**Background**

We supply inspection equipment to harbour, dam and water-supply crews. Our customers already own our surface unit and tether. They now need a small tethered underwater inspection vehicle with a camera and a gripper, so that a crew of two can look at a structure and bring back a small object without a diver.

**Goals**

- Work at 150 m in fresh or sea water, 0 to 30 °C, sealed to IP68.
- Give at least 25 N of thrust ahead and 12 N both up and down, and turn on the spot.
- Look 45° up and down without tilting the vehicle, and light both the view ahead and the gripper's work.
- Grip objects up to 60 mm across, hold 1 kg of submerged weight, and keep hold if power fails.
- Float level and close to neutral in fresh water, slightly buoyant.

**Constraints**

- Passes an opening 270 mm wide and 310 mm high. Length at most 520 mm with the gripper in any position.
- At most 7.5 kg in air.
- Supply from the surface unit: 180 V DC, 300 W. The tether ends in our nine-contact M10 wet-mate connector, with a protective earth, a command pair, a sonar pair and a video pair.
- Carries our scanning sonar on top with a clear view all round: 63 mm in diameter with a foot reaching 45 mm from its axis, 58 mm high, 0.32 kg, with four M3 threads on a 20 mm circle.
- The vehicle is hauled out by its tether: 300 N at the attachment.
- A gripper finger withstands 150 N upward near its tip.
- A crew can replace a propeller or an outer cable without opening a sealed space.
- 100 vehicles a year, at a works cost of no more than 4,500 euros each.

# The design

**What has to pass the opening**

At 150 m the sea presses with about 1.5 MPa. That and the 270 x 310 mm opening settle most of the layout.

I need thrust ahead, turning and vertical thrust, so three fixed thrusters are the least that will do. Two at the stern, 156 mm apart, turn the vehicle by working against each other: at best 15 N x 0.156 m = 2.3 N m. For the vertical I first consider a pair outside a 240 mm frame. With 57 mm ducts that makes 240 + 2 x 57 = 354 mm, too wide. One thruster amidships fits, but where does its motor go? In its own housing on top of an 80 mm hull, the unit ends about 55 mm higher than if the motor sinks into the hull. The deck and sonar rise with it, to about 337 mm. So I weld a turret into the hull tube and let the motor hang inside, between the two circuit boards. The price is service: the electronics can't be drawn out until the float and this thruster are lifted.

Each stern motor shares a stepped aluminium pod with a lamp: one housing and one cable in place of two. A second, low lamp hangs under each pod to light the jaws. Hull and pods sit on an acetal cradle and stand, screwed to a polypropylene bottom frame that also carries the gripper. Two 12 mm polypropylene side plates guard the flanks; the plastic is lighter than water, so the guard costs no buoyancy. The foam float, 319 x 216 x 59 mm, lies on top, where it keeps the vehicle upright. After its cut-outs about 3.1 litres remain, giving some 2.5 kg of lift at 200 kg/m³. At 50 mm it would leave the vehicle 300 g too heavy to float.

The cost aim decides how these are made. A float mould at, say, 12,000 euros would put 120 euros on each vehicle of the first year, so the float is routed from block and painted. Frame parts are routed from sheet, housings turned from bar and tube, and propellers and ducts printed. All three thrusters share their drive parts, so those turned pieces come in batches of 300.

**Keeping the sea out**

The hull tube is 6061-T6 with a 3.7 mm wall over most of its length. Hoop stress is 1.5 x 40 / 3.7 = 16 MPa, and a plain long tube of this section would buckle at about 18 MPa of pressure. An acrylic tube would show a leak, but it can't take a welded turret and conducts the converter's heat hundreds of times worse. Welding pulls the tube out of round, so the O-ring seats are bored afterwards. The 4 mm acrylic dome carries 1.5 x 41 / (2 x 4) = 8 MPa. No thruster acts in pitch, so the camera tilts behind the dome, 50° each way, on a small servo and two acetal gears. Even 0.1 kg at 20 mm asks only 0.02 N m of the servo's 0.08 N m rating.

A thruster shaft is the harder seal. A lip on a 5 mm shaft at 5,700 rpm rubs at 1.5 m/s under 15 bar, with grit outside. I use a magnetic coupling instead: an inner ring magnet on the motor shaft, an outer one in the rotor, and a stainless cup between them. The cup wall is 0.7 mm, which gives 1.5 x 10.5 / 0.7 = 23 MPa. Only static O-rings remain in the thruster. The coupling should hold about 0.5 N m, an estimate to be tested, against a motor limited to 0.11 N m. The tail cone round the rotor is acetal, because a metal one would stand in the turning field and brake the motor with eddy currents, as the thin cup already does a little. The rotor runs on two flanged acetal bushes in water, and comes off with its propeller after one nut and a washer.

For a 50 mm propeller the ideal static thrust from 60 W is about 24 N. I count on five eighths of it, 15 N. A 40 W motor would give under 12 N on the same reckoning, so I take the 60 W brushed motor: 0.1 N m at 5,700 rpm.

**A grip that survives a power cut**

Bringing a turning shaft out to a screw in the water would put silt in the thread. I keep the screw dry and let a 10 mm rod slide through a wiper, a bush and an O-ring. A planetary gearmotor turns an 8 x 1.5 mm screw. At 200 rpm the rod moves 5 mm/s and covers its 19 mm in about 4 s. A 400 N rod force needs roughly 0.35 N m with friction; the gearmotor gives 0.6 N m. The thread locks itself, so the jaws hold with the power off. The sea also pushes the rod inwards with 78 mm² x 1.5 MPa = 117 N, and inwards is closing.

Both jaws hang on the rod's pin, and four links hold their heels back, so they open as the rod advances. Tip to tip they open 73 mm. The squeeze is about 48 N wide open and over 160 N shut, before friction. Held level, the lower jaw carries the 10 N of a 1 kg load from below. With the vehicle hanging bow down, a wide find depends on friction between splayed jaws, which I can't count on before a test. A finger is 3.04 mm aluminium. With 150 N at 60 mm from the pin, its section at the front edge of the jaw plates carries 150 x 29 / 41 mm³ = 106 MPa.

**Power, cables and service**

With every drive at its limit the 24 V side would draw about 11.5 A, or 276 W, and at 90% efficiency the converter would take 276 / 0.9 = 307 W, more than the surface unit gives. The controller reads the four motor currents and therefore holds them to 10 A together, in place of 10.5 A. An isolated 500 W converter sits on an aluminium shoe that two springs press against the hull bore, so its heat goes into the water. Seven sockets in the rear cap serve pods, low lamps, gripper, sonar and compass. Each kind has its own number of pins; port and starboard are alike and told apart only by coloured sleeves, so they can still be swapped. Swapped pods would answer each other's commands, so one of them needs a connector key of its own before release.

Thruster drives, gripper and tray are built on the bench. The hull is clamped into cradle and stand, then come pods, gripper and bottom frame, cables, thrusters, lamps and dome, and last the float and side plates. Vent ports in the hull and both pods allow a vacuum test before a dive; the low lamps and the gripper have none, so their seals have to be proved in a pressure tank.

**The count against the brief**

- Depth and IP68: the plain walls' stresses are low, but the tube's 52 mm turret opening, with metal softened by the weld, has still to be worked out; sealing is to be tested. The depth sensor and compass are rated at 20 bar, so a proof test at 1.5 times working pressure must be done without them.
- Water at 0 to 30 °C: to be tested, with the converter at full load in the warmest water.
- Sea water: corrosion isn't settled. The only anode is on the rear cap; pods and gripper, where stainless steel meets aluminium, need their own.
- Thrust: 30 N ahead and 15 N down by estimate, to be tested. Climbing is the weak direction, because the jet has to pass round the hull; 12 N upwards is not assured, and if it falls short the vertical propeller and its duct must be reworked.
- Turning on the spot: met, at best 2.3 N m by the same estimate.
- View: met, 50° each way. Lighting: to be tested.
- Gripper: met for the 60 mm opening and for holding without power; 1 kg is to be tested, above all with wide, smooth finds. Moreover, 0.25 kg in the jaws already tips the vehicle some 17° bow down, so heavier finds are hauled up by the tether.
- Finger load: met in the finger, at 106 MPa against a yield of about 275 MPa. The jaw pin is estimated at 320 MPa under full grip at depth, so its screw is grade A4-70, and the jaw is to be load-tested.
- Size: met. 240 mm wide, 282 mm high with the sonar, and 460 mm long with the jaws at their furthest reach. Wide open, the lower jaw reaches about 14 mm below the frame, which makes 296 mm; the jaws can't open fully while the vehicle stands on a flat floor.
- Mass: met on the estimate of 6.62 kg.
- Trim: close to neutral and slightly buoyant on that same estimate, but not yet shown, nor is floating level. The vehicle displaces about 6.72 litres and weighs 6.62 kg, so it floats by about 100 g with all three ballast plates on. A 50 mm float would fall 330 g short of floating by 30 g, and taking off the plates recovers only about 60 g in water. Saving 330 g in its 2.6 litres would take foam of about 75 kg/m³, which I don't trust at 1.5 MPa, so the float is taller instead. A 1% error in the mass is already 66 g, the extra plugs named below may weigh some 30 g in water and three more anodes 35 g, and fresh water at 30 °C, 0.43% lighter, takes 29 g: 100 - 66 - 30 - 35 - 29 = -60 g sinks, and taking the plates off only just makes that up. The first vehicle has to be weighed and then trimmed level with its ballast; if it proves lighter than estimated, the next floats are routed lower, and if heavier, higher.
- Supply: not shown. With the motors held to 10 A together the 24 V side draws about 11 A, and at 90% efficiency the converter takes 11 x 24 / 0.9 = 293 W. That efficiency is assumed, and only 7 W remain for the tether's loss; both have to be measured, and the 10 A lowered if they pass 300 W. With all three and the gripper at work, each thruster still gets 3.1 A, above its rated 3 A.
- Tether connector: met; it is screwed into the rear cap, and supply, earth and three pairs make 2 + 1 + 6 = 9 contacts.
- Sonar: met; its transducer stands 35 mm above the deck, clear of all else.
- Hauling: the 255 N along the hull puts 85 N on each of the rear cap's three M3 screws, about 19 MPa against some 120 MPa shear yield. Met there; the whole path is to be load-tested.
- Propeller and cable changes without opening a seal: met for the sonar cable, and for propellers, because the spares are supplied ready on their rotors and the crew swaps the two together; to change the propeller alone, the outer bush has to be pulled out first. The pod, lamp and gripper cables end in penetrators, and the compass lead is potted, so those four kinds miss it. Before release, pods, low lamps and gripper need M8 sockets in place of their five penetrators, and the compass lead needs a plug coupling outside the float; room for the plugs has to be worked out, and they add to the works cost. The model doesn't have these plugs yet: it still shows the five penetrators and the potted compass lead.
- Works cost: not costed; parts and labour have to be priced against the 4,500 euros before release. Common thruster parts, brushed motors and the absence of moulds serve it.

design.py (build123d, millimetres) builds the pieces and their assembly, and ends with product, the parts list, where each made piece names the folder of its shop programs. Its other words: bodies: what moves as one, the first standing still; joins: how the copies of a body hold; joints: a tree, each at 0 in the pose drawn; stops: copies that meet at the end of a range; loops: pins that close a linkage; couples: gears, screws, belts and cables; springs: their two ends; order: each copy with the way it comes from, and how far; show: about six seconds of the product at work; yearly: how many are made in a year; spec: the ratings, loads, sizes and flows of such a product; drives: what moves each axis; tools: tool points with their payload; balances: it walks, flies, swims or balances; harnesses: wires and cables with their ends, holds and runs, cut to length. Part 1 of 3:

FILE: design.py
"""Small tethered inspection ROV with gripper. x is to port, y aft from the bow of the frame, z up."""

from functools import cache
from math import acos, atan2, cos, degrees, hypot, pi, radians, sin, sqrt, tan

from build123d import *


# ---------------------------------------------------------------- frame and float
FRAME_L, FRAME_W, FRAME_H = 360, 240, 225
SIDE_T, SIDE_EDGE, WINDOW_R = 12, 3, 4
INNER_W = FRAME_W - 2 * SIDE_T
BOW_R, BOW_W = (94, 106), 20
SILL_Z, LINTEL_Z = 22, 183
POST_Y = (122, 134)
RAKE_FORE_Y = (216, 264)
HEEL_Y, RAKE_AFT = 254, [(235, 30), (276, 158), (299, 182)]
LOW_SCREW_Y, LOW_SCREW_Z = (78, 127, 176, 225), 11
ROD_Y, ROD_Z = (107, 288), 196
ROD_D, ROD_HOLE_D = 10, 10.2
SINK_D, SINK_DEPTH = 9.5, 5.5
BOTTOM_T, BOTTOM_Y, RAIL_W = 10, (68, 236), 14
BOTTOM_Z = LOW_SCREW_Z - BOTTOM_T / 2
FOOT_Z = BOTTOM_Z + BOTTOM_T
FORE_BAR_END, AFT_BAR_Y, NOTCH_W = 86, (154, 177), 22
FLOAT_Y, FLOAT_Z, FLOAT_H = (37, 356), 165, 59
DECK_Z = FLOAT_Z + FLOAT_H
NOSE_R, CHIN_R, STERN_R = 32, 16, (4, 8)
RECESS_Y, RECESS_D, RECESS_DEPTH, PLUG_T = 119, 55, 10, 4
WELL_Y, WELL_D, STERN_HOLE_Y, STERN_HOLE_D, HOLE_EDGE = 193, 52, 322, 50, 2
HANDHOLD_X, HANDHOLD_Y, HANDHOLD_L, HANDHOLD_W, HANDHOLD_EDGE = 71, 211, 134, 34, 8
LEDGE_Y, LEDGE_T = 238, 16  # the stays' ledges
WELL_MOUTH = (65, 36)  # 4 clear of the vertical thruster's duct all round
CHANNEL_END, CHANNEL_W, CHANNEL_DEPTH = 46, 14, FLOAT_H - 3  # way of the sonar lead
COMPASS, COMPASS_Y = (26, 10), 129  # under the deck plug, far from motors and supply
COMPASS_POCKET, COMPASS_DEPTH, COMPASS_WAY = 26.4, RECESS_DEPTH + COMPASS[1] + 0.5, 12
SONAR_Y, SONAR_D, BOOT_D, SONAR_BASE_H, SONAR_H = 258, 63, 55, 31, 58
SEAT_D, SEAT_BORE, SEAT_FLANGE, SEAT_TOP, SONAR_PCD, SONAR_SOCKET = 34, 34.4, (46, 3), 4, 20, (-24, 26, 7)
AIR_HOLE_D, AIR_HOLE_Z, AIR_WAY_W, AIR_WAY_DEPTH = 5, FLOAT_H - SEAT_TOP - 3, 8, 10  # the seat's air escapes into the stern hole
BALLAST, BALLAST_PITCH = (70, 16, 2.66), 56
BALLAST_AT = [(70, 167), (-70, 167), (0, 82)]  # the third plate also bridges the fore bar under the gripper's bed

# ---------------------------------------------------------------- hull
HULL_Z, HULL_D = 95, 80
HULL_BORE, HULL_WAIST, SEAL_SEATS, LEAD_IN = 74, 72.6, (18, 16), 15  # seats and waist are bored after welding
CAP_STEP = (75.2, 6.4)  # wider than the O-ring, which so clears the screw holes
DOME_Y, DOME_R, DOME_WALL, DOME_FLANGE, DOME_GLAND = 54.5, 41, 4, 86.6, 1.55
RING_Y, RING_L, RING_D, RING_THREAD = 52, 18, 92, 88
RING_LOCK, RING_LOCK_D = (205, 15.3), 2.5  # angle, height and size of its set screw
HEAD_Y, TUBE_Y, CAP_Y = DOME_Y + DOME_WALL, 136, 301
HEAD_L, TUBE_L, HULL_THREAD = TUBE_Y - HEAD_Y, CAP_Y - TUBE_Y, 76
HEAD_BORE = 75
BAND_D, BAND_END, VENT_ANGLE, VENT_Y, VENT_SEAT = 86, 101, 150, 96, (7, 0.3)
TURRET_TOP, TURRET_H = HULL_Z + 44, 18
CAP_SPIGOT, CAP_FLANGE, CAP_SCREW_IN, CAP_SCREW_ANGLES = 15, 4, 4.5, (90, 210, 330)
PRY_X, PRY_GAP = 37.7, 1.5  # two notches under the cap's flange for a screwdriver
PORTS = {  # in the rear cap, to port and up from the hull's axis
    "port pod": (24, -2), "starboard pod": (-24, -2), "port lamp": (16, 13), "starboard lamp": (-16, 13),
    "gripper": (-8, -2), "sonar": (8, -2), "compass": (-11, 27), "depth": (11, 27)}
TETHER_PORT, EARTH_SCREW, EARTH_TAG, LOCK_WASHER = (0, -23), (0, 22), 0.8, 0.4
EYE_AT, EYE_DEPTH = (0, 15), 12  # the tether pulls at the height of the centre of mass
ANODE, ANODE_AT, ANODE_DEPTH = (18, 8), (19, -21), 9
STAND_Y, STAND_T, CRADLE_T = 75, 10, 20
CRADLE_Y = AFT_BAR_Y[0]
CLAMP_X, CLAMP_W, CLAMP_H, CLAMP_GAP, CLAMP_WALL, CLAMP_SEAT = 45, 100, 15, 1, 4, 7.4
STAND_FOOT, STAND_WAIST, STAND_ARCH, STAND_SCREW = (37, 48), (42, 48), 29, (42, 5)
CRADLE_FOOT, CRADLE_SCREW, ARM_END, ARM_Z = 38, (28, 7), 84, 66
DOG_Y, DIMPLE = CRADLE_Y + 14.5, (3.6, 1.2)  # a dog screw in the cradle pins the gripper
KEY_Y, KEY_PIN, KEY_SEAT = CRADLE_Y + 10, (5, 12), (5.1, 1.5)  # a dowel in the cradle sets the hull's roll and place
CABLE_EYE, CABLE_EYE_D = (42, 71), 10
TIE_AT, TIE_H = (-33, 200), 4
SADDLE_AT = [(135, 290), (135, 225), (-135, 290), (-135, 225), (-165, 280), (40, 290), (40, 240), (-55, 285), (-55, 178)]  # degrees to port from the top, and y

# ---------------------------------------------------------------- tray and camera, about the hull's axis
TRAY_T, TRAY_W, TRAY_Y, TRAY_DROP, TRAY_BEND = 2.28, 59, 101, 16, 2.5
TRAY_L = CAP_Y - CAP_SPIGOT - TRAY_Y
TAB_X, TAB_H, TAB_SCREW = (8.5, 19.5), 14, (14, -25)
BOARD_T, BOARD_W, BOARD_INSET, BOARD_HOLE, BOARD_POST, STANDOFF_D = 1.6, 58, 5, 3.2, 8, 4.2
CONTROL_Y, CONTROL_L, DRIVE_Y, DRIVE_L = 148, 52, 244, 62
CONVERTER, CONVERTER_Y, CONVERTER_HOLES, CONVERTER_SINK = (35.5, 80, 9.4), 222, (27, 40), 2  # a 3714 chassis-mount case
TERMINALS, TERMINAL_PITCH = (20, 95, 8), 7.6  # its two covered terminal blocks
SHOE, SHOE_R, SHOE_DROP, RAIL_DROP, SHOE_BED, SHOE_NOSE, LIMBER = (51, 60), HULL_WAIST / 2, 28, 23.2, 36, 1, (4.8, 2)
SPRING_X, SPRING_D, SPRING_WIRE, SPRING_COILS, SPRING_FREE = 21.8, 6, 0.7, 4.5, 11  # 12 N each
SPRING_L, SHOE_SCREW = RAIL_DROP - TRAY_DROP, (10, 4)
TRAY_POST, POST_STUD = (7.5, 30.6), 6
BRIDGE_Y, GAP_PAD = 3, (52, 12, 6.5)  # the row of motor bridges on the drive board, and the pad under it
LEAK_PROBE, PROBE_DROP, DESICCANT_Y = (10, 3, 6), 32, 136  # the probe ends 1.3 over the bottom of the bore
TILT_Y, TILT_POSE = 56, 10
CAMERA_W, CAMERA_HOLES, CAMERA_AHEAD = 44, 38, 6
GIMBAL_T, GIMBAL_WINDOW, CAMERA_SOCKET = 10, (31, 35), (0, 14.5, 3.4)
BRACKET_T, BRACKET_POST, BRACKET_HOLES = 8, 12, [(-15, 49), (-15, 59), (1, 57)]
MODULE, TEETH, GEAR_T, GEAR_HOLES, BACKLASH = 1, 26, 3, 13, 0.1
SERVO_AFT, SERVO_X, SERVO_HOLES = MODULE * TEETH, 6, (-8.5, 19.3)

# ---------------------------------------------------------------- pods and lamps
POD_X, POD_Y, POD_Z, POD_L = 78, 58, 103, 136
BARREL_D, BARREL_L, POD_D, POD_BORE = 44, 69, 52, 34
BARREL_BORE, BARREL_ROOM, POD_THROAT = 39, (11, 48), 27
POD_PORT, POD_PORT_ANGLES, POD_PORT_R, PORT_SEAT = 57, (215, 325), 20.8, 13.5
POD_SCREW_Y, LAMP_SCREW_Y = (159, 169), (134, 142)
BLIND_M3 = 5.8  # depth of the threads in the pressure walls of pods and lamps
LAMP_FLOOR = 8.5  # the low lamp's back wall
LED_BOARD_D, LED_PITCH, LED_BORE, REFLECTOR_BORE, REFLECTOR_H = 27, (5, 4.55), 27.2, 24.8, 3
LED_SEAT, LAMP_PAD, PAD_SQUEEZE = 23, 1.5, 0.3
LED_LEDGE = REFLECTOR_H + BOARD_T + LAMP_PAD - PAD_SQUEEZE
MAIN_LAMP = dict(d=46, thread=42, aperture=33, crown=5)
LOW_LAMP = dict(d=37, thread=34, aperture=27, crown=3)
BEZEL_LIP, BEZEL_SKIRT, PANE_T = 2, 7, 3
LOW_LAMP_Y, LOW_LAMP_Z, LOW_LAMP_D, LOW_LAMP_L, LOW_LAMP_HOLE = 102, 58, 36, 21, (8, 8)
HANGER_T, HANGER_W, HANGER_L, HANGER_H, HANGER_BEND, HANGER_NOTCH, HANGER_FLAT = 3.04, 26, 24, 17, 3.1, 14, 0.5
HANGER_Z = POD_Z - POD_D / 2 + HANGER_FLAT

# ---------------------------------------------------------------- thruster, along its axis from the face that it sits on
SPIGOT_D, SPIGOT_L, FLANGE_D, FLANGE_T, FLANGE_PCD, FLANGE_ANGLES = 38, 8, 55, 6, 46, (30, 150, 270)
NECK_THREAD, NECK_END, CAVITY_D, PILOT_END, NECK_RELIEF = 36, 17, 28, 7.5, (34, 12)
MOTOR_D, MOTOR_L, MOTOR_FACE, MOTOR_PCD, MOTOR_ANGLES = 32, 57, 3, 22, (90, 210, 330)
INNER_MAGNET, OUTER_MAGNET, MAGNET_AT, MAGNET_L = (11, 18.6), (24, 28), 22.5, 14
HUB_AT, HUB_SCREW = 16.5, 19.5
CUP_BORE, CUP_D, CUP_AT, CUP_SEAL_AT, CUP_FLANGE, CUP_END = 19.6, 21, 10, 11.5, 1.5, 39.5
PROP_AT, PROP_HUB_L, PROP_D, PROP_PITCH, BLADES, PROP_THREAD, PROP_FLATS = 44, 12, 50, 40, 4, 10, 8.8
BUSH_D, BUSH_GRIP, BUSH_BORE, BUSH_L, BUSH_FLANGE, WATER_GROOVE = 7, 0.06, 5, 9.5, (14, 1.5), (1.6, 0.6)
ROTOR_D, ROTOR_AT, LINER_BORE, FLUSH_HOLE, END_PLAY = 30, 20.5, 22.4, (2.5, 38.4), 0.1
ROTOR_FLOOR, ROTOR_END = CUP_END + END_PLAY + BUSH_FLANGE[1], PROP_AT + PROP_HUB_L + 5.5
PIN_D, WASHER_T = BUSH_BORE - 0.15, 1.5  # the bushes close by their press fit and swell in water
PIN_SHOULDER = ROTOR_END + BUSH_FLANGE[1] + END_PLAY
PIN_END = PIN_SHOULDER + 6.5
CONE_D, CONE_AT, CONE_END = 40, 8, 40
CONE_LOCK, CONE_HOLE = (2.5, 10.5), (4, 21.5)  # size and place of its set screw and of the holes for a hook spanner
DUCT_D, DUCT_BORE, DUCT_AT, DUCT_END, DUCT_FOOT = 57, 52, 47, 85, 3
WELL_DUCT_END, FAIRING_END = 60, 24
STRUT_W, STRUT_R = 7, (20.6, 26)  # wide enough for resin
STAY_AT, STAY_D = 55, 5
STAY_STUD, STAY_SLOT = 5.5, (0.8, 1.5)
STAY_Z = POD_Z + DUCT_D / 2 + 4
STAY_L = FLOAT_Z + LEDGE_T - STAY_Z

# ---------------------------------------------------------------- gripper, along its axis from the bow of the frame
GRIP_Z, GRIP_D, GRIP_BORE, GRIP_TUBE_Y, GRIP_TUBE_L = 28, 32, 28, 6, 184
COLLAR_D, COLLAR_L, COLLAR_LIP, COLLAR_HOLE, PLUG_FLANGE = 35, 13, 1.5, 2.1, (30.6, 2.5)
JAW_PIN_Y, EAR_PIN, HEEL_PIN = -27, (-8, 10), (-14, 21)  # y, and distance from the axis
HEEL = (HEEL_PIN[0] - JAW_PIN_Y, HEEL_PIN[1])
LINK_L = hypot(HEEL_PIN[0] - EAR_PIN[0], HEEL_PIN[1] - EAR_PIN[1])
JAW_T, JAW_GAP, PIVOT_D, FINGER_HOLE_D, FINGER_HOLES = 3.04, 3.42, 4, 3.1, [(-15, 10.5), (0, 14.5)]
BITE, HOLLOW = (-66, 2.5), (-51, 7.5)  # the tip of a finger and the deepest point of its teeth
HOLLOW_R = 4
EAR_Y, EAR_ROOT, EAR_W = (-12, 2), 6.4, (9.2, 3)
TONGUE_L, TONGUE_R = 10.5, 2.3  # the lower ear is narrow only between its links
WIPER_D, WIPER_T, WIPER_GRID = 27, 1.5, (21, 7)
STROKE = (-3.5, 15.5)  # 35 degrees of each jaw
PUSH_D, PUSH_GROUND, PUSH_BORE, PUSH_GLAND, PUSH_TIP, PUSH_END = 10, 9.95, 10.2, 12.3, JAW_PIN_Y - 4.5, 49
PUSH_EYE, EYE_SHOULDER, EYE_SLANT, PUSH_FLATS = 2.8, 12, 60, (9.2, 22)
ROD_BUSH, ROD_GUIDE, ROD_SEAL_Y = (12, 10), 10.1, 14.5
SEAT_KEY, SEAT_KEY_HOLE, SEAT_KEY_Y, KEY_NOTCH = (2, 6), 1.98, GRIP_TUBE_Y + 1.3, (2.1, 2.6)
NUT_D, NUT_Y, NUT_L, GUIDE_PIN_Y = 14.8, 40, 40.5, 44.5
LEAD_D, LEAD, LEAD_Y, BEARING_Y = 8, 1.5, 56, 87  # a self-locking V thread of the sizes of Tr8x1.5
COUPLING_Y, COUPLING_L, CROSS_PIN_Y, COUPLING_SCREW_Y = BEARING_Y + 7, 17, 98.5, 107.5
CAGE_Y, CAGE_END, CAGE_D, SLOT_W = 16, 102, 20, 3.4
CAGE_MOUTH, CAGE_SPIGOT, CAGE_SCREW_Y, CAGE_SCREW_HOLE = 24, (20, 8), 20.5, 3.1
GEARMOTOR_Y, GEARMOTOR_D, GEARMOTOR_L, GEARMOTOR_PCD = 116, 22, 54, 16

CONTACTS = {"Pod": 4, "Lamp": 3, "Gripper": 5, "Sonar": 6, "Compass": 8}  # of the M8 sockets: no plug fits a socket of another kind
PITCH = {2: 0.4, 2.5: 0.45, 3: 0.5, 4: 0.7, 5: 0.8, 6: 1, 8: 1.25, 10: 1.5}
CLEAR = {2: 2.4, 3: 3.4, 4: 4.5, 5: 5.5}
PIN_HOLE = 2.97  # for 3 mm pins that are pressed in
GLAND = {1.5: (1.15, 2), 2: (1.65, 2.65)}  # O-ring cord: depth and width of its groove
LOW = (Align.CENTER, Align.CENTER, Align.MIN)
HIGH = (Align.CENTER, Align.CENTER, Align.MAX)


# ================================================================ helpers
def polar(r, angle):
    return r * cos(radians(angle)), r * sin(radians(angle))


def outline(*corners):
    """A face through corners (x, y) or (x, y, radius)."""
    face = Face(Wire.make_polygon([c[:2] for c in corners]))
    for x, y, r in (c for c in corners if len(c) == 3):
        face = face.fillet_2d(r, [face.vertices().sort_by_distance((x, y, 0))[0]])
    return face if face.normal_at().Z > 0 else -face


def symmetric(*corners):
    """An outline from its right half."""
    return outline(*corners, *[(-c[0], *c[1:]) for c in reversed(corners)])


def half_section(*corners):
    """The half section of a turned piece about Z, from corners (diameter, z) or (diameter, z, chamfer)."""
    plain, points = [Vector(c[0] / 2, 0, c[1]) for c in corners], []
    for k, (corner, here) in enumerate(zip(corners, plain)):
        beside = (plain[k - 1], plain[(k + 1) % len(plain)])
        points += [here + (p - here).normalized() * corner[2] for p in beside] if len(corner) == 3 else [here]
    return Face(Wire.make_polygon(points))


def groove(d, root, start, end):
    return [(d, start), (root, start), (root, end), (d, end)]


def seal_groove(bore, z, cord):
    """The O-ring groove of a spigot that is 0.06 under its bore."""
    depth, width = GLAND[cord]
    return groove(bore - 0.06, bore - 2 * depth, z, z + width)


def tap_drill_depth(d, depth):
    return depth + 1.6 * PITCH[d]


def bore(d, depth):
    """A hole down from each of the current locations."""
    Cylinder(d / 2, depth, align=HIGH, mode=Mode.SUBTRACT)


def tapped(d, depth):
    """A blind tapped hole down from each of the current locations."""
    bore(d, depth)
    bore(d - PITCH[d], tap_drill_depth(d, depth))


def facing(at, way):
    """A place whose z points that way."""
    return Location(Plane(origin=at, z_dir=way))


def radial(angle, r, z):
    """A place on a piece turned about Z, facing outward."""
    return facing((*polar(r, angle), z), (*polar(1, angle), 0))


def aft(x, y, z):
    """A place whose z points aft and whose y points up."""
    return Location(Plane(origin=(x, y, z), x_dir=(-1, 0, 0), z_dir=(0, 1, 0)))


def abeam(x, y, z, up=1):
    """A place whose x points aft and whose y points up (z to port) or down (z to starboard)."""
    return Location(Plane(origin=(x, y, z), x_dir=(0, 1, 0), z_dir=(up, 0, 0)))


def ring(inner, outer, height, z=0):
    with BuildPart() as part:
        with BuildSketch(Plane.XY.offset(z)):
            Circle(outer / 2)
            if inner:
                Circle(inner / 2, mode=Mode.SUBTRACT)
        extrude(amount=height)
    return part.part


# ================================================================ frame and float
SIDE_SCREWS = [(y, LOW_SCREW_Z) for y in LOW_SCREW_Y] + [(y, ROD_Z) for y in ROD_Y]
FOOT_SCREWS = [(s * x, front + y) for front, (x, y) in ((STAND_Y, STAND_SCREW), (CRADLE_Y, CRADLE_SCREW)) for s in (1, -1)]
BALLAST_SCREWS = [(x + s * BALLAST_PITCH / 2, y) for x, y in BALLAST_AT for s in (1, -1)]


def side_outline():
    """Looped bow, upright post, raked stern strut and the overhang that guards the float."""
    with BuildSketch() as sketch:
        knee, elbow, root = RAKE_AFT
        add(outline((0, 0, BOW_R[0]), (HEEL_Y, 0, 3.5), (*knee, 6), (*elbow, 20), (*root, 8),
                    (FRAME_L, root[1], 14), (FRAME_L, FRAME_H, 14), (0, FRAME_H, BOW_R[1])))
        with BuildSketch(mode=Mode.SUBTRACT):
            add(outline((BOW_W, SILL_Z, BOW_R[0] - BOW_W), (POST_Y[0], SILL_Z), (POST_Y[0], FRAME_H - BOW_W), (BOW_W, FRAME_H - BOW_W, BOW_R[1] - BOW_W)))
            Rectangle(FRAME_L, LINTEL_Z, align=Align.MIN, mode=Mode.INTERSECT)
            fillet(vertices().group_by(Axis.Y)[-1].sort_by(Axis.X)[0], 20)
            fillet(vertices().group_by(Axis.X)[-1], WINDOW_R)
        add(outline((POST_Y[1], SILL_Z, WINDOW_R), (RAKE_FORE_Y[0], SILL_Z, WINDOW_R),
                    (RAKE_FORE_Y[1], LINTEL_Z, WINDOW_R), (POST_Y[1], LINTEL_Z, WINDOW_R)), mode=Mode.SUBTRACT)
    return sketch.face()


def side_plate(outer_face):
    with BuildPart() as plate:
        extrude(side_outline(), SIDE_T, dir=(0, 0, 1))
        fillet(plate.faces().filter_by(Plane.XY).edges(), SIDE_EDGE)
        with Locations(*[facing((y, z, outer_face), (0, 0, 1 if outer_face else -1)) for y, z in SIDE_SCREWS]):
            CounterBoreHole(CLEAR[5] / 2, SINK_D / 2, SINK_DEPTH)
    return plate.part


def make_port_plate():
    return side_plate(SIDE_T)


def make_starboard_plate():
    return side_plate(0)


def bottom_outline():
    """Two rails and two cross bars."""
    edge, rail = INNER_W / 2, INNER_W / 2 - RAIL_W
    with BuildSketch() as sketch:
        add(symmetric((edge, BOTTOM_Y[0]), (edge, BOTTOM_Y[1]), (rail, BOTTOM_Y[1], 4), (rail, AFT_BAR_Y[1], 6)))
        add(symmetric((rail, FORE_BAR_END, 6), (rail, AFT_BAR_Y[0], 6)), mode=Mode.SUBTRACT)
    return sketch.face()


NOTCH_FLOOR = GRIP_Z - GRIP_D / 2 - BOTTOM_Z


def make_bottom_frame():
    with BuildPart() as frame:
        extrude(bottom_outline(), BOTTOM_T, dir=(0, 0, 1))
        fillet(frame.edges().filter_by(Axis.X).group_by(Axis.Y)[0].sort_by(Axis.Z)[-1], 3)
        with Locations((0, 0, NOTCH_FLOOR)):  # bed of the gripper
            Box(NOTCH_W, 2 * FRAME_L, BOTTOM_T, align=LOW, mode=Mode.SUBTRACT)
        with Locations(*FOOT_SCREWS):
            Hole(CLEAR[4] / 2)
        with Locations(*BALLAST_SCREWS):
            Hole(3 / 2)
        with Locations(*[facing((s * INNER_W / 2, y, BOTTOM_T / 2), (s, 0, 0)) for s in (1, -1) for y in LOW_SCREW_Y]):
            tapped(5, RAIL_W + 2)
    return frame.part


def make_cross_rod():
    with BuildPart() as rod:
        revolve(half_section((0, 0), (ROD_D, 0, 0.5), (ROD_D, INNER_W, 0.5), (0, INNER_W)), Axis.Z)
        with Locations(facing((0, 0, 0), (0, 0, -1)), Pos(0, 0, INNER_W)):
            tapped(5, 16)
    return rod.part


def float_outline():
    (bow, stern), top = FLOAT_Y, FLOAT_H
    return outline((bow, 0, CHIN_R), (stern, 0, STERN_R[1]), (stern, top, STERN_R[0]), (bow, top, NOSE_R))


STAYS = [(s * POD_X, POD_Y + POD_L + STAY_AT) for s in (1, -1)]
DECK_HOLES = [(RECESS_Y, RECESS_D, RECESS_DEPTH), (WELL_Y, WELL_D, FLOAT_H), (STERN_HOLE_Y, STERN_HOLE_D, FLOAT_H)]


def handholds(end=HANDHOLD_Y + HANDHOLD_L / 2):
    start = HANDHOLD_Y - HANDHOLD_L / 2
    with BuildSketch() as sketch:
        with Locations((0, (start + end) / 2)), GridLocations(2 * HANDHOLD_X, 0, 2, 1):
            SlotOverall(end - start, HANDHOLD_W, rotation=90)
    return sketch.faces()


def float_channel():
    """From below, beside the thruster's well, for the sonar lead."""
    with BuildSketch() as sketch:
        SlotCenterPoint((CHANNEL_END / 2, WELL_Y), (CHANNEL_END - CHANNEL_W / 2, WELL_Y), CHANNEL_W)
    return sketch.face()


def air_way():
    """In the deck, under the sonar, from its seat to the stern hole."""
    with BuildSketch() as sketch:
        SlotCenterPoint((0, (SONAR_Y + STERN_HOLE_Y) / 2), (0, STERN_HOLE_Y), AIR_WAY_W)
    return sketch.face()


def make_float():
    with BuildPart() as block:
        extrude(Plane.YZ * float_outline(), INNER_W / 2, both=True)
        extrude([Pos(0, 0, LEDGE_T) * face for face in handholds()], FLOAT_H - LEDGE_T, mode=Mode.SUBTRACT)
        fillet(block.edges(Select.LAST).group_by(Axis.Z)[-1], HANDHOLD_EDGE)
        extrude(handholds(LEDGE_Y), LEDGE_T, mode=Mode.SUBTRACT)
        for y, d, depth in DECK_HOLES:
            with Locations((0, y, FLOAT_H)):
                bore(d, depth)
            fillet(block.edges(Select.LAST).group_by(Axis.Z)[-1], HOLE_EDGE)
        with Locations((0, SONAR_Y, FLOAT_H)):
            bore(SEAT_BORE, FLOAT_H)
        with Locations((0, COMPASS_Y, FLOAT_H)):
            bore(COMPASS_POCKET, COMPASS_DEPTH)
            bore(COMPASS_WAY, FLOAT_H)
        extrude(float_channel(), CHANNEL_DEPTH, mode=Mode.SUBTRACT)
        extrude(Pos(0, 0, FLOAT_H) * air_way(), -AIR_WAY_DEPTH, mode=Mode.SUBTRACT)
        with Locations(*[facing((x, y, 0), (0, 0, -1)) for x, y in STAYS]):
            bore(STAY_D + 0.4, LEDGE_T)
        with Locations(facing((0, WELL_Y, 0), (0, 0, -1))):
            bore(*WELL_MOUTH)
        with Locations(*[facing((INNER_W / 2, y, ROD_Z - FLOAT_Z), (1, 0, 0)) for y in ROD_Y]):
            bore(ROD_HOLE_D, INNER_W)
    return block.part


def make_deck_plug():
    """The lid of the compass, bedded in sealant."""
    with BuildPart() as plug:
        revolve(half_section((0, 0), (RECESS_D - 0.2, 0, 0.5), (RECESS_D - 0.2, PLUG_T, 0.5), (0, PLUG_T)), Axis.Z)
    return plug.part


def make_sonar_seat():
    """A flanged cup, cemented into the float from below. Whichever screw lies aft, an air hole meets the float's air way."""
    (flange, t), inside, floor = SEAT_FLANGE, SEAT_D - 6, FLOAT_H - SEAT_TOP
    with BuildPart() as seat:
        revolve(half_section((inside, -t, 0.5), (flange, -t, 0.5), (flange, 0), (SEAT_D, 0), (SEAT_D, FLOAT_H, 1),
                             (0, FLOAT_H), (0, floor), (inside, floor)), Axis.Z)
        with Locations((0, 0, FLOAT_H)), PolarLocations(SONAR_PCD / 2, 4):
            bore(CLEAR[3], SEAT_TOP)
        with Locations(*[radial(90 * k, SEAT_D / 2, AIR_HOLE_Z) for k in range(4)]):
            bore(AIR_HOLE_D, SEAT_D / 4)
    return seat.part


def make_ballast():
    with BuildPart() as plate:
        with BuildSketch():
            RectangleRounded(*BALLAST[:2], 3)
            with GridLocations(BALLAST_PITCH, 0, 2, 1):
                Circle(CLEAR[3] / 2, mode=Mode.SUBTRACT)
        extrude(amount=BALLAST[2])
    return plate.part


def stand_outline():
    """The forward half seat of the hull, on two splayed legs that straddle the gripper."""
    with BuildSketch() as sketch:
        add(symmetric((STAND_ARCH, GRIP_Z + GRIP_D / 2, 8), (STAND_FOOT[0], FOOT_Z), (STAND_FOOT[1], FOOT_Z), (*STAND_WAIST, 30),
                      (CLAMP_W / 2, HULL_Z - 20, 20), (CLAMP_W / 2, HULL_Z)))
        with Locations((0, HULL_Z)):
            Circle(HULL_D / 2, mode=Mode.SUBTRACT)
    return sketch.face()


def cradle_outline():
    """The after half seat of the hull, with an arm under each pod and a saddle over the gripper."""
    with BuildSketch() as sketch:
        add(symmetric((CRADLE_FOOT, FOOT_Z), (CRADLE_FOOT, 54, 10), (POD_X - 10, ARM_Z, 10), (ARM_END, ARM_Z, 2), (ARM_END, HULL_Z)))
        with Locations((0, HULL_Z)):
            Circle(HULL_D / 2, mode=Mode.SUBTRACT)
        with Locations((POD_X, POD_Z), (-POD_X, POD_Z)):
            Circle(POD_D / 2, mode=Mode.SUBTRACT)
        SlotCenterPoint((0, 0), (0, GRIP_Z), GRIP_D, mode=Mode.SUBTRACT)
    return sketch.face()


def hull_seat(face, thickness, foot_screw):
    with BuildPart() as seat:
        extrude(face, thickness, dir=(0, 0, 1))
        with Locations(*[facing((s * CLAMP_X, HULL_Z, STAND_T / 2), (0, 1, 0)) for s in (1, -1)],
                       *[facing((s * foot_screw[0], FOOT_Z, foot_screw[1]), (0, -1, 0)) for s in (1, -1)]):
            tapped(4, 11.5)
    return seat.part


def make_stand():
    return hull_seat(stand_outline(), STAND_T, STAND_SCREW)


def make_cradle():
    with BuildPart() as cradle:
        add(hull_seat(cradle_outline(), CRADLE_T, CRADLE_SCREW))
        with Locations(*[(s * CABLE_EYE[0], CABLE_EYE[1]) for s in (1, -1)]):
            Hole(CABLE_EYE_D / 2)
        with Locations(*[facing((s * POD_X, ARM_Z, y - CRADLE_Y), (0, -1, 0)) for s in (1, -1) for y in POD_SCREW_Y]):
            bore(CLEAR[3], 14)
        with Locations(facing((CRADLE_FOOT, GRIP_Z, DOG_Y - CRADLE_Y), (1, 0, 0))):
            bore(5, CRADLE_FOOT)
        with Locations(facing((0, HULL_Z - HULL_D / 2 + 1, KEY_Y - CRADLE_Y), (0, 1, 0))):
            bore(KEY_PIN[0] - 0.1, KEY_PIN[1] + 1)
    return cradle.part


def clamp_outline():
    with BuildSketch() as sketch:
        Circle(HULL_D / 2 + CLAMP_WALL)
        Rectangle(CLAMP_W, 2 * CLAMP_H)
        fillet(sketch.vertices().filter_by(lambda v: abs(v.X) < CLAMP_X and v.Y > 0), 3)
        Circle(HULL_D / 2, mode=Mode.SUBTRACT)
        with Locations((0, CLAMP_GAP)):
            Rectangle(2 * CLAMP_W, CLAMP_W, align=(Align.CENTER, Align.MAX), mode=Mode.SUBTRACT)
    return sketch.face()


def make_clamp_cap():
    with BuildPart() as cap:
        extrude(clamp_outline(), STAND_T, dir=(0, 0, 1))
        with Locations(*[facing((s * CLAMP_X, CLAMP_H, STAND_T / 2), (0, 1, 0)) for s in (1, -1)]):
            bore(CLEAR[4], CLAMP_H)
            Cylinder(CLAMP_SEAT / 2, 10, align=LOW, mode=Mode.SUBTRACT)
    return cap.part


# ================================================================ hull
def make_dome():
    """About its centre, the crown toward -z."""
    inner = DOME_R - DOME_WALL
    with BuildPart() as dome:
        with BuildSketch(Plane.XZ):
            with BuildLine():
                CenterArc((0, 0), DOME_R, -90, 90)
                Polyline((DOME_R, 0), (DOME_FLANGE / 2, 0), (DOME_FLANGE / 2, DOME_WALL), (inner, DOME_WALL), (inner, 0))
                CenterArc((0, 0), inner, 0, -90)
                Line((0, -inner), (0, -DOME_R))
            make_face()
        revolve(axis=Axis.Z)
    return dome.part


def make_dome_ring():
    lip, mouth, relief = DOME_Y - RING_Y, 2 * DOME_R + 0.4, RING_THREAD + 0.4
    with BuildPart() as nut:
        revolve(half_section((mouth, 0), (RING_D, 0, 2), (RING_D, RING_L, 0.5), (RING_THREAD, RING_L),
                             (RING_THREAD, lip + 3), (relief, lip + 3), (relief, lip), (mouth, lip)), Axis.Z)
        with Locations(radial(RING_LOCK[0], RING_D / 2, RING_LOCK[1])):
            bore(RING_LOCK_D, 4)
    return nut.part


def make_camera_head():
    """The dome bears on its land; its spigot screws into the hull tube."""
    gland, band, spigot = DOME_GLAND, STAND_Y + STAND_T - HEAD_Y, HULL_BORE - 0.06
    with BuildPart() as head:
        revolve(half_section(
            (73, 0, 0.3), (82, 0), (82, gland), (RING_THREAD, gland), (RING_THREAD, 6.5), (HULL_D, 6.5),
            (HULL_D, band), (BAND_D, band), (BAND_D, BAND_END - HEAD_Y, 2), (HULL_D, BAND_END - HEAD_Y), (HULL_D, HEAD_L),
            (74.4, HEAD_L), (74.4, HEAD_L + 2), (HULL_THREAD, HEAD_L + 2), (HULL_THREAD, HEAD_L + 7), (spigot, HEAD_L + 7),
            *seal_groove(HULL_BORE, HEAD_L + 12, 2), (spigot, HEAD_L + 17, 0.5),
            (68, HEAD_L + 17, 1), (68, HEAD_L - 2), (73, HEAD_L - 7), *groove(73, HEAD_BORE, HEAD_L - 9, 9)), Axis.Z)
        with Locations(radial(VENT_ANGLE, BAND_D / 2, VENT_Y - HEAD_Y)):
            bore(*VENT_SEAT)
            bore(3, 8)
    return head.part


def hull_tube_section(stock=0):
    """Before welding, seats and waist are smaller by the stock."""
    mouth, step, seat = CAP_STEP[0], TUBE_L - CAP_STEP[1], HULL_BORE - stock
    ramp = (mouth - seat) / 2 / tan(radians(LEAD_IN))
    return half_section((HULL_THREAD, 0), (HULL_D, 0, 0.3), (HULL_D, TUBE_L, 0.3), (mouth, TUBE_L), (mouth, step), (seat, step - ramp),
                        *groove(seat, HULL_WAIST - stock, TUBE_L - SEAL_SEATS[1], SEAL_SEATS[0]),
                        (seat, 9 + ramp), (mouth, 9), (HULL_THREAD + 0.4, 9), (HULL_THREAD + 0.4, 7), (HULL_THREAD, 7))


def make_hull_tube():
    with BuildPart() as tube:
        revolve(hull_tube_section(), Axis.Z)
        with Locations(radial(90, HULL_D / 2, WELL_Y - TUBE_Y)):
            bore(POD_D + 0.2, 20)
        with Locations(radial(270, HULL_D / 2, KEY_Y - TUBE_Y)):
            bore(*KEY_SEAT)
        with Locations(*[radial(a, HULL_D / 2, TUBE_L - CAP_SCREW_IN) for a in CAP_SCREW_ANGLES]):
            bore(CLEAR[3], 5)
    return tube.part


def thruster_socket(top, seat=SPIGOT_D):
    """Corners of the bore that takes a thruster's spigot, from its mouth inward."""
    mouth = SPIGOT_D + 1.4
    return [(mouth, top), (seat, top - mouth + seat), (seat, top - SPIGOT_L - 1), (POD_BORE, top - SPIGOT_L - 1)]


FLANGE_HOLES = [polar(FLANGE_PCD / 2, a) for a in FLANGE_ANGLES]
MOTOR_HOLES = [polar(MOTOR_PCD / 2, a) for a in MOTOR_ANGLES]


def turret_section(seat=SPIGOT_D):
    return half_section((POD_BORE, 0, 0.5), (POD_D, 0, 0.5), (POD_D, TURRET_H, 0.3), *thruster_socket(TURRET_H, seat))


def make_turret():
    """TIG welded into the hull tube, then bored and tapped; it carries the vertical thruster."""
    with BuildPart() as turret:
        revolve(turret_section(), Axis.Z)
        with Locations(*[(x, y, TURRET_H) for x, y in FLANGE_HOLES]):
            tapped(3, 8)
    return turret.part


def rear_cap_section():
    land, step = CAP_STEP[0] - 0.1, -CAP_STEP[1]
    return half_section((0, -CAP_SPIGOT), (HULL_BORE - 0.06, -CAP_SPIGOT, 0.5), *seal_groove(HULL_BORE, 2 - CAP_SPIGOT, 2),
                        (HULL_BORE - 0.06, step - 0.5), (land, step), (land, 0), (HULL_D, 0), (HULL_D, CAP_FLANGE, 1), (0, CAP_FLANGE))


CAP_TAPS = [TAB_SCREW, (-TAB_SCREW[0], TAB_SCREW[1]), EARTH_SCREW]
STERN_TAPS = [(6, EYE_AT, EYE_DEPTH), (4, (-ANODE_AT[0], ANODE_AT[1]), ANODE_DEPTH)]


def make_rear_cap():
    with BuildPart() as cap:
        revolve(rear_cap_section(), Axis.Z)
        with Locations(*PORTS.values()):
            Hole(8 / 2)
        with Locations(TETHER_PORT):
            Hole(10 / 2)
        with Locations(*[radial(a, CAP_STEP[0] / 2, -CAP_SCREW_IN) for a in CAP_SCREW_ANGLES],
                       *[facing((x, y, -CAP_SPIGOT), (0, 0, -1)) for x, y in CAP_TAPS]):
            tapped(3, 7)
        for d, at, depth in STERN_TAPS:
            with Locations((*at, CAP_FLANGE)):
                tapped(d, depth)
        with PolarLocations(PRY_X, 2):
            Box(CAP_FLANGE, HULL_D, PRY_GAP, align=(Align.MIN, Align.CENTER, Align.MIN), mode=Mode.SUBTRACT)
    return cap.part


# ================================================================ tray, boards and camera
def board_holes(length):
    return [(sx * (BOARD_W / 2 - BOARD_INSET), sy * (length / 2 - BOARD_INSET)) for sy in (-1, 1) for sx in (1, -1)]


BOARD_POSTS = [(x, y + mid) for mid, length in ((CONTROL_Y, CONTROL_L), (DRIVE_Y, DRIVE_L)) for x, y in board_holes(length)]
BRACKET_POSTS = [(x, y + TILT_Y) for x, y in BRACKET_HOLES]
STOP_POSTS = [(s * 12, WELL_Y - 15.5) for s in (1, -1)]  # they meet the vertical motor before the control board can
CONVERTER_SCREWS = [(sx * CONVERTER_HOLES[0] / 2, CONVERTER_Y + sy * CONVERTER_HOLES[1] / 2) for sx in (1, -1) for sy in (1, -1)]
SHOE_SPRINGS = [(s * SPRING_X, CONVERTER_Y + 3) for s in (1, -1)]
TAG_WINDOW, TAG_WINDOW_AT = (26, 24), (6, WELL_Y)  # room for the vertical motor's tags and lead
GROMMET, GROMMET_AT, TRAY_NOTCH = (8, 11, 14), (-21.5, 184), 11  # ways for wires


def tray_outline(length):
    """The tray from above, from its front edge, with its two tabs running out to that length."""
    edge, root = TRAY_W / 2, TRAY_L - TRAY_NOTCH
    with BuildSketch() as sketch:
        add(symmetric((edge, 0, 6), (edge, root, 3), (TAB_X[1], root, 2), (TAB_X[1], length), (TAB_X[0], length), (TAB_X[0], root, 2)))
        with Locations((0, -TRAY_Y)):
            with Locations(*STOP_POSTS):
                Circle(CLEAR[3] / 2, mode=Mode.SUBTRACT)
            with Locations(*BOARD_POSTS, *BRACKET_POSTS):
                Circle(STANDOFF_D / 2, mode=Mode.SUBTRACT)
            with Locations(*SHOE_SPRINGS):
                Circle(CLEAR[4] / 2, mode=Mode.SUBTRACT)
            with Locations(TAG_WINDOW_AT):
                RectangleRounded(*TAG_WINDOW, 5, mode=Mode.SUBTRACT)
            with Locations(GROMMET_AT):
                Circle(GROMMET[1] / 2, mode=Mode.SUBTRACT)
    return sketch.face()


def make_tray():
    start, inside = TRAY_L - TRAY_T - TRAY_BEND - 1, TRAY_L - TRAY_T
    tab = outline((start, 0), (inside, 0, TRAY_BEND), (inside, -TAB_H), (TRAY_L, -TAB_H), (TRAY_L, TRAY_T, TRAY_BEND + TRAY_T), (start, TRAY_T))
    with BuildPart() as tray:
        extrude(tray_outline(start), TRAY_T, dir=(0, 0, 1))
        for x in (TAB_X[0], -TAB_X[1]):
            extrude(Plane.YZ.offset(x) * tab, TAB_X[1] - TAB_X[0])
        with Locations(*[facing((s * TAB_SCREW[0], TRAY_L, TAB_SCREW[1] + TRAY_DROP), (0, 1, 0)) for s in (1, -1)]):
            bore(CLEAR[3], TRAY_T)
    return tray.part


def make_heat_shoe():
    """About the hull's axis. It carries the converter, and two springs press it into the bore; leak water passes along its keel."""
    width, length = SHOE
    with BuildPart() as shoe:
        Cylinder(SHOE_R, length, rotation=(90, 0, 0))
        chamfer(shoe.edges().filter_by(GeomType.CIRCLE).sort_by(Axis.Y)[0], SHOE_NOSE)
        with Locations((0, 0, -RAIL_DROP)):
            Box(width, length, SHOE_R, align=HIGH, mode=Mode.INTERSECT)
        with Locations((0, 0, -SHOE_DROP)):
            Box(SHOE_BED, length, SHOE_R, align=LOW, mode=Mode.SUBTRACT)
        with Locations((0, 0, LIMBER[1] - SHOE_R)):
            Box(LIMBER[0], length, SHOE_R, align=HIGH, mode=Mode.SUBTRACT)
        with Locations(*[(x, y - CONVERTER_Y, -RAIL_DROP) for x, y in CONVERTER_SCREWS + SHOE_SPRINGS]):
            Hole(3 / 2)
    return shoe.part


def make_shoe_spring():
    return ring(SPRING_D - 2 * SPRING_WIRE, SPRING_D, SPRING_L)


def make_tray_post():
    """Two of these reach the top of the bore; they hold the tray down against the heat shoe's springs."""
    d, length = TRAY_POST
    with BuildPart() as post:
        revolve(half_section((0, 0), (d, 0), (d, length, 1), (0, length)), Axis.Z)
        with Locations(facing((0, 0, 0), (0, 0, -1))):
            tapped(3, POST_STUD + 1)
    return post.part


def circuit_board(length):
    with BuildPart() as board:
        with BuildSketch():
            Rectangle(BOARD_W, length)
            with Locations(*board_holes(length)):
                Circle(BOARD_HOLE / 2, mode=Mode.SUBTRACT)
        extrude(amount=BOARD_T)
    return board.part


def make_control_board():
    return circuit_board(CONTROL_L)


def make_drive_board():
    return circuit_board(DRIVE_L)


FORK_X = GIMBAL_WINDOW[0] / 2 - 0.2


def bracket_outline():
    """From above, about the tilt axis: a fork in front, and a bay for the servo that is open to port."""
    bay = (SERVO_AFT - 6.2, SERVO_AFT + 17)
    return outline((FORK_X, -3.5), (FORK_X, 12, 2), (SERVO_X, 12, 3), (SERVO_X, bay[0]), (-13, bay[0], 3), (-13, bay[1], 3),
                   (SERVO_X, bay[1]), (SERVO_X, 63, 3), (-20, 63, 3), (-20, 19, 3), (-FORK_X, 14, 3), (-FORK_X, -3.5),
                   (-9, -3.5), (-9, 6, 3), (9, 6, 3), (9, -3.5))


def make_camera_bracket():
    with BuildPart() as bracket:
        extrude(bracket_outline(), BRACKET_T / 2, both=True)
        with Locations(*BRACKET_HOLES):
            Hole(CLEAR[3] / 2)
        with Locations(facing((FORK_X, 0, 0), (1, 0, 0))):
            bore(3.1, 2 * FORK_X)
        with Locations(*[facing((SERVO_X, SERVO_AFT + y, 0), (1, 0, 0)) for y in SERVO_HOLES]):
            tapped(2, 6.5)
    return bracket.part


def gimbal_outline():
    with BuildSketch() as sketch:
        RectangleRounded(CAMERA_W, CAMERA_W, 3)
        RectangleRounded(*GIMBAL_WINDOW, 3.5, mode=Mode.SUBTRACT)
    return sketch.face()


def make_camera_cradle():
    """About the tilt axis (x); the camera lies on its face toward -z."""
    with BuildPart() as cradle:
        extrude(Plane.XY.offset(-CAMERA_AHEAD) * gimbal_outline(), GIMBAL_T)
        with GridLocations(CAMERA_HOLES, CAMERA_HOLES, 2, 2):
            Hole(2 / 2)
        with Locations(facing((CAMERA_W / 2, 0, 0), (1, 0, 0))):
            bore(PIN_HOLE, CAMERA_W)
        with Locations(*[facing((-CAMERA_W / 2, s * GEAR_HOLES / 2, 0), (-1, 0, 0)) for s in (1, -1)]):
            bore(2, 8)
    return cradle.part


def gear_outline():
    """Involute teeth, 20 degrees, one of them on +x."""
    pitch_r = MODULE * TEETH / 2
    base, root, tip = pitch_r * cos(radians(20)), pitch_r - 1.25 * MODULE, pitch_r + MODULE
    involute = lambda r: tan(acos(base / r)) - acos(base / r)
    half = lambda r: degrees((pi * MODULE / 2 - BACKLASH) / (2 * pitch_r) + involute(pitch_r) - involute(r))
    radii = [base + (tip - base) * k / 4 for k in range(5)]
    with BuildSketch() as sketch:
        with BuildLine():
            for a in (360 * k / TEETH for k in range(TEETH)):
                for side in (-1, 1):
                    Line(polar(root, a + side * half(base)), polar(base, a + side * half(base)))
                    Spline(*[polar(r, a + side * half(r)) for r in radii])
                CenterArc((0, 0), tip, a - half(tip), 2 * half(tip))
                CenterArc((0, 0), root, a + half(base), 360 / TEETH - 2 * half(base))
        make_face()
    return sketch.face()


def make_tilt_gear():
    with BuildPart() as gear:
        extrude(gear_outline(), GEAR_T, dir=(0, 0, 1))
        Hole(3.1 / 2)
        with GridLocations(0, GEAR_HOLES, 1, 2):
            Hole(CLEAR[2] / 2)
    return gear.part


# ================================================================ pods and lamps
def lamp_mouth(thread):
    """Corners of a lamp's mouth, from the board's seat round the O-ring's gland to the end of the bezel's thread."""
    gland = GLAND[1.5][0]
    return [(LED_SEAT, LED_LEDGE), (LED_BORE, LED_LEDGE), (LED_BORE, gland), (30.8, gland), (30.8, 0), (thread, 0, 0.6),
            (thread, BEZEL_SKIRT - 1.5), (thread - 1.5, BEZEL_SKIRT - 1.5), (thread - 1.5, BEZEL_SKIRT + 0.5)]


HANGER_END = LOW_LAMP_Y + LOW_LAMP_L + HANGER_L + 1 - POD_Y
POD_TAPS = [radial(270, r, y - POD_Y) for r, row in ((POD_D / 2, POD_SCREW_Y), (POD_Z - HANGER_Z, LAMP_SCREW_Y)) for y in row]


def make_pod():
    """Lamp barrel in front, motor housing behind."""
    with BuildPart() as pod:
        revolve(half_section(
            *lamp_mouth(MAIN_LAMP["thread"]), (BARREL_D, BEZEL_SKIRT + 0.5), *groove(BARREL_D, BARREL_D - 1.5, BARREL_L - 1.5, BARREL_L)[:3],
            (POD_D, BARREL_L, 1.5), (POD_D, POD_L, 0.5), *thruster_socket(POD_L), (POD_BORE, POD_PORT + 8), (POD_THROAT, POD_PORT + 8, 1),
            *groove(POD_THROAT, BARREL_BORE, *BARREL_ROOM[::-1])[:3], (LED_SEAT, BARREL_ROOM[0])), Axis.Z)
        with Locations(*[radial(a, BARREL_D / 2, POD_PORT) for a in POD_PORT_ANGLES]):
            bore(PORT_SEAT, BARREL_D / 2 - POD_PORT_R)
            bore(8, 12)
        with Locations((0, HANGER_Z - POD_Z, HANGER_END)):  # flat for the low lamp's hanger
            Box(POD_D, 2, HANGER_L, align=(Align.CENTER, Align.MAX, Align.MAX), mode=Mode.SUBTRACT)
        with Locations(*POD_TAPS):
            tapped(3, BLIND_M3)
        with Locations(*[(x, y, POD_L) for x, y in FLANGE_HOLES]):
            tapped(3, 8)
    return pod.part


def make_lamp_body():
    with BuildPart() as body:
        revolve(half_section(*lamp_mouth(LOW_LAMP["thread"]), (LOW_LAMP_D, BEZEL_SKIRT + 0.5), (LOW_LAMP_D, LOW_LAMP_L, 1.5),
                             (8, LOW_LAMP_L), (8, LOW_LAMP_L - LAMP_FLOOR), *groove(LED_SEAT, 29, LOW_LAMP_L - LAMP_FLOOR, LED_LEDGE + 2)[1:]), Axis.Z)
        with Locations(*[(s * LOW_LAMP_HOLE[0], LOW_LAMP_HOLE[1], LOW_LAMP_L) for s in (1, -1)]):
            tapped(3, BLIND_M3)
    return body.part


def bezel(d, thread, aperture, crown):
    front = -PANE_T - BEZEL_LIP
    with BuildPart() as cap:
        revolve(half_section((aperture, front, 0.5), (d, front, 1), (d, BEZEL_SKIRT, 0.4), (thread, BEZEL_SKIRT), (thread, 0),
                             (thread + 0.4, 0), (thread + 0.4, -2), (thread - 1, -2), (thread - 1, -PANE_T), (aperture, -PANE_T)), Axis.Z)
    return cap.part


def window(d, thread, aperture, crown):
    """A plano-convex port with a flat rim."""
    rim, edge = thread / 2 - 0.6, aperture / 2 - 0.3
    with BuildPart() as pane:
        with BuildSketch(Plane.XZ):
            with BuildLine():
                Polyline((0, -PANE_T - crown), (0, 0), (rim, 0), (rim, -PANE_T), (edge, -PANE_T))
                RadiusArc((edge, -PANE_T), (0, -PANE_T - crown), (edge**2 + crown**2) / (2 * crown))
            make_face()
        revolve(axis=Axis.Z)
    return pane.part


def make_main_bezel():
    return bezel(**MAIN_LAMP)


def make_low_bezel():
    return bezel(**LOW_LAMP)


def make_main_window():
    return window(**MAIN_LAMP)


def make_low_window():
    return window(**LOW_LAMP)


def make_reflector():
    """Holds the LED board down through the soft pad, and backs the window's O-ring."""
    return ring(REFLECTOR_BORE, LED_BOARD_D, REFLECTOR_H)


def make_lamp_pad():
    """It presses the board onto its aluminium seat and takes up the board's tolerance, so that the window always lands on the housing."""
    return ring(REFLECTOR_BORE, LED_BOARD_D, LAMP_PAD)


def make_led_board():
    return ring(0, LED_BOARD_D, BOARD_T)


LAMP_DROP = HANGER_Z - LOW_LAMP_Z
HANGER_HOLE_DROP = LAMP_DROP - LOW_LAMP_HOLE[1]
HANGER_HOLES = [y - LOW_LAMP_Y - LOW_LAMP_L for y in LAMP_SCREW_Y]


def make_lamp_hanger():
    """An angle under the pod; its origin is the outer corner."""
    t = HANGER_T
    angle = outline((0, 0, HANGER_BEND + t), (0, -HANGER_H), (t, -HANGER_H), (t, -t, HANGER_BEND), (HANGER_L, -t), (HANGER_L, 0))
    with BuildPart() as hanger:
        extrude(Plane.YZ * angle, HANGER_W / 2, both=True)
        with Locations(*[Pos(0, y, 0) for y in HANGER_HOLES], *[facing((s * LOW_LAMP_HOLE[0], 0, -HANGER_HOLE_DROP), (0, -1, 0)) for s in (1, -1)]):
            bore(CLEAR[3], t)
        with Locations(facing((0, 0, -LAMP_DROP), (0, -1, 0))):
            bore(HANGER_NOTCH, t)
    return hanger.part

# ================================================================ thruster
def make_adapter():
    with BuildPart() as adapter:
        revolve(half_section(
            (MOTOR_D + 0.4, -SPIGOT_L, 0.3), (SPIGOT_D - 0.06, -SPIGOT_L, 0.5), *seal_groove(SPIGOT_D, 2 - SPIGOT_L, 1.5), (SPIGOT_D - 0.06, 0),
            (FLANGE_D, 0, 0.5), (FLANGE_D, FLANGE_T, 0.8), (CONE_D, FLANGE_T), (CONE_D, PILOT_END), (NECK_RELIEF[0], PILOT_END), NECK_RELIEF,
            (NECK_THREAD, NECK_RELIEF[1]), (NECK_THREAD, NECK_END, 0.6), (CAVITY_D + 1, NECK_END), (CAVITY_D, NECK_END - 1.8), (CAVITY_D, FLANGE_T),
            (13, FLANGE_T), (13, MOTOR_FACE), (MOTOR_D + 0.4, MOTOR_FACE)), Axis.Z)
        with Locations((0, 0, FLANGE_T)), Locations(*FLANGE_HOLES, *MOTOR_HOLES):
            bore(CLEAR[3], FLANGE_T)
    return adapter.part


def make_magnet_hub():
    end = MAGNET_AT + MAGNET_L
    with BuildPart() as hub:
        revolve(half_section((5, HUB_AT), (16, HUB_AT, 0.5), (16, MAGNET_AT), (INNER_MAGNET[0] - 0.1, MAGNET_AT),
                             (INNER_MAGNET[0] - 0.1, end, 0.5), (5, end)), Axis.Z)
        with Locations(radial(0, 8, HUB_SCREW)):
            bore(3, 8)
    return hub.part


def make_cup():
    """The thin wall between the two magnets, with the pin that the propeller runs on. It seals on its spigot, whatever the tail cone's torque."""
    spigot, shoulder = CAVITY_D - 0.06, NECK_END + CUP_FLANGE
    with BuildPart() as cup:
        revolve(half_section(
            (CUP_BORE + 3, CUP_AT), (spigot, CUP_AT, 0.4), *seal_groove(CAVITY_D, CUP_SEAL_AT, 1.5), (spigot, NECK_END), (34.4, NECK_END), (34.4, shoulder),
            (CUP_D, shoulder), (CUP_D, CUP_END, 0.5), (PIN_D, CUP_END), (PIN_D, PIN_SHOULDER), *groove(3, 2.4, PIN_SHOULDER, PIN_SHOULDER + 1.1)[1:],
            (3, PIN_END, 0.3), (0, PIN_END), (0, CUP_END - 2), (CUP_BORE, CUP_END - 2), (CUP_BORE, NECK_END - 1)), Axis.Z)
    return cup.part


def make_rotor():
    """The wet half of the coupling: the outer magnet's housing and the propeller's hub."""
    seat = MAGNET_AT + MAGNET_L
    with BuildPart() as rotor:
        revolve(half_section(
            (OUTER_MAGNET[1] + 0.1, ROTOR_AT, 0.3), (ROTOR_D, ROTOR_AT, 0.2), (ROTOR_D, PROP_AT, 4), (PROP_THREAD, PROP_AT), (PROP_THREAD, ROTOR_END, 0.5),
            (BUSH_D, ROTOR_END), (BUSH_D, ROTOR_FLOOR), (23, ROTOR_FLOOR), (23, seat), (OUTER_MAGNET[1] + 0.1, seat)), Axis.Z)
        with Locations((0, 0, PROP_AT)), GridLocations(PROP_FLATS + 2, 0, 2, 1):
            Box(2, PROP_THREAD, 20, align=LOW, mode=Mode.SUBTRACT)
        with Locations(*[radial(a, ROTOR_D / 2, FLUSH_HOLE[1]) for a in FLANGE_ANGLES]):  # they pump water and grit out of the magnets' gap
            bore(FLUSH_HOLE[0], 5)
    return rotor.part


def make_magnet_liner():
    """Bedded in epoxy, it shuts the outer magnet into the rotor."""
    inner, outer, end = OUTER_MAGNET[0] - 0.1, OUTER_MAGNET[1], MAGNET_AT + MAGNET_L
    with BuildPart() as liner:
        revolve(half_section((LINER_BORE, ROTOR_AT, 0.5), (outer, ROTOR_AT), (outer, MAGNET_AT), (inner, MAGNET_AT), (inner, end, 0.3), (LINER_BORE, end)), Axis.Z)
    return liner.part


def make_bush():
    """One is pressed into each end of the rotor; their grooved flanges take the thrust, ahead on the cup and astern on the washer."""
    flange, t = BUSH_FLANGE
    with BuildPart() as bush:
        revolve(half_section((BUSH_BORE, 0), (flange, 0), (flange, t), (BUSH_D + BUSH_GRIP, t), (BUSH_D + BUSH_GRIP, BUSH_L, 0.3), (BUSH_BORE, BUSH_L)), Axis.Z)
        with PolarLocations(0, 2, angular_range=180):
            Box(2 * flange, *WATER_GROOVE, align=LOW, mode=Mode.SUBTRACT)
    return bush.part


def make_thrust_washer():
    """A lock nut clamps it on the shoulder of the cup's pin."""
    return ring(3.1, BUSH_FLANGE[0], WASHER_T, PIN_SHOULDER)


def make_tail_cone():
    """A union nut that holds the cup and fairs the rotor. Its spanner holes also let water into the rotor; a set screw locks it."""
    shoulder, inside = NECK_END + CUP_FLANGE, ROTOR_D + 2
    with BuildPart() as cone:
        revolve(half_section((NECK_THREAD, CONE_AT), (CONE_D, CONE_AT, 0.4), (CONE_D, 23), (35, CONE_END), (inside, CONE_END), (inside, shoulder),
                             (NECK_THREAD + 0.4, shoulder), (NECK_THREAD + 0.4, shoulder - 2), (NECK_THREAD, shoulder - 2)), Axis.Z)
        with Locations(*[radial(a, CONE_D / 2, CONE_HOLE[1]) for a in FLANGE_ANGLES]):
            bore(CONE_HOLE[0], 5)
        with Locations(radial(0, CONE_D / 2, CONE_LOCK[1])):
            bore(CONE_LOCK[0], 3)
    return cone.part


def propeller(hand):
    sections = []
    for r, chord, thick in ((7, 11, 2.6), (13, 16, 2.2), (19, 22, 1.8), (PROP_D / 2 + 1, 25, 1.5)):
        slope = atan2(PROP_PITCH, 2 * pi * r)
        plane = Plane((r, 0, PROP_AT + 7.5), x_dir=(0, cos(slope), hand * sin(slope)), z_dir=(1, 0, 0))
        sections.append(Face(Wire(Edge.make_ellipse(chord / 2, thick / 2, plane))))
    with BuildPart() as blade:
        loft(sections)
        Cylinder(PROP_D / 2, 2 * DUCT_END, rotation=(0, 0, 180), mode=Mode.INTERSECT)
    with BuildPart() as screw:
        revolve(half_section((0, PROP_AT), (22, PROP_AT), (18.5, PROP_AT + PROP_HUB_L), (0, PROP_AT + PROP_HUB_L)), Axis.Z)
        with PolarLocations(0, BLADES, 45):
            add(blade.part)
        with BuildSketch(Plane.XY.offset(PROP_AT)):
            Circle(PROP_THREAD / 2 + 0.1)
            Rectangle(PROP_FLATS + 0.2, 2 * PROP_THREAD, mode=Mode.INTERSECT)
        extrude(amount=PROP_HUB_L, mode=Mode.SUBTRACT)
    return screw.part


def make_right_propeller():
    return propeller(1)


def make_left_propeller():
    return propeller(-1)
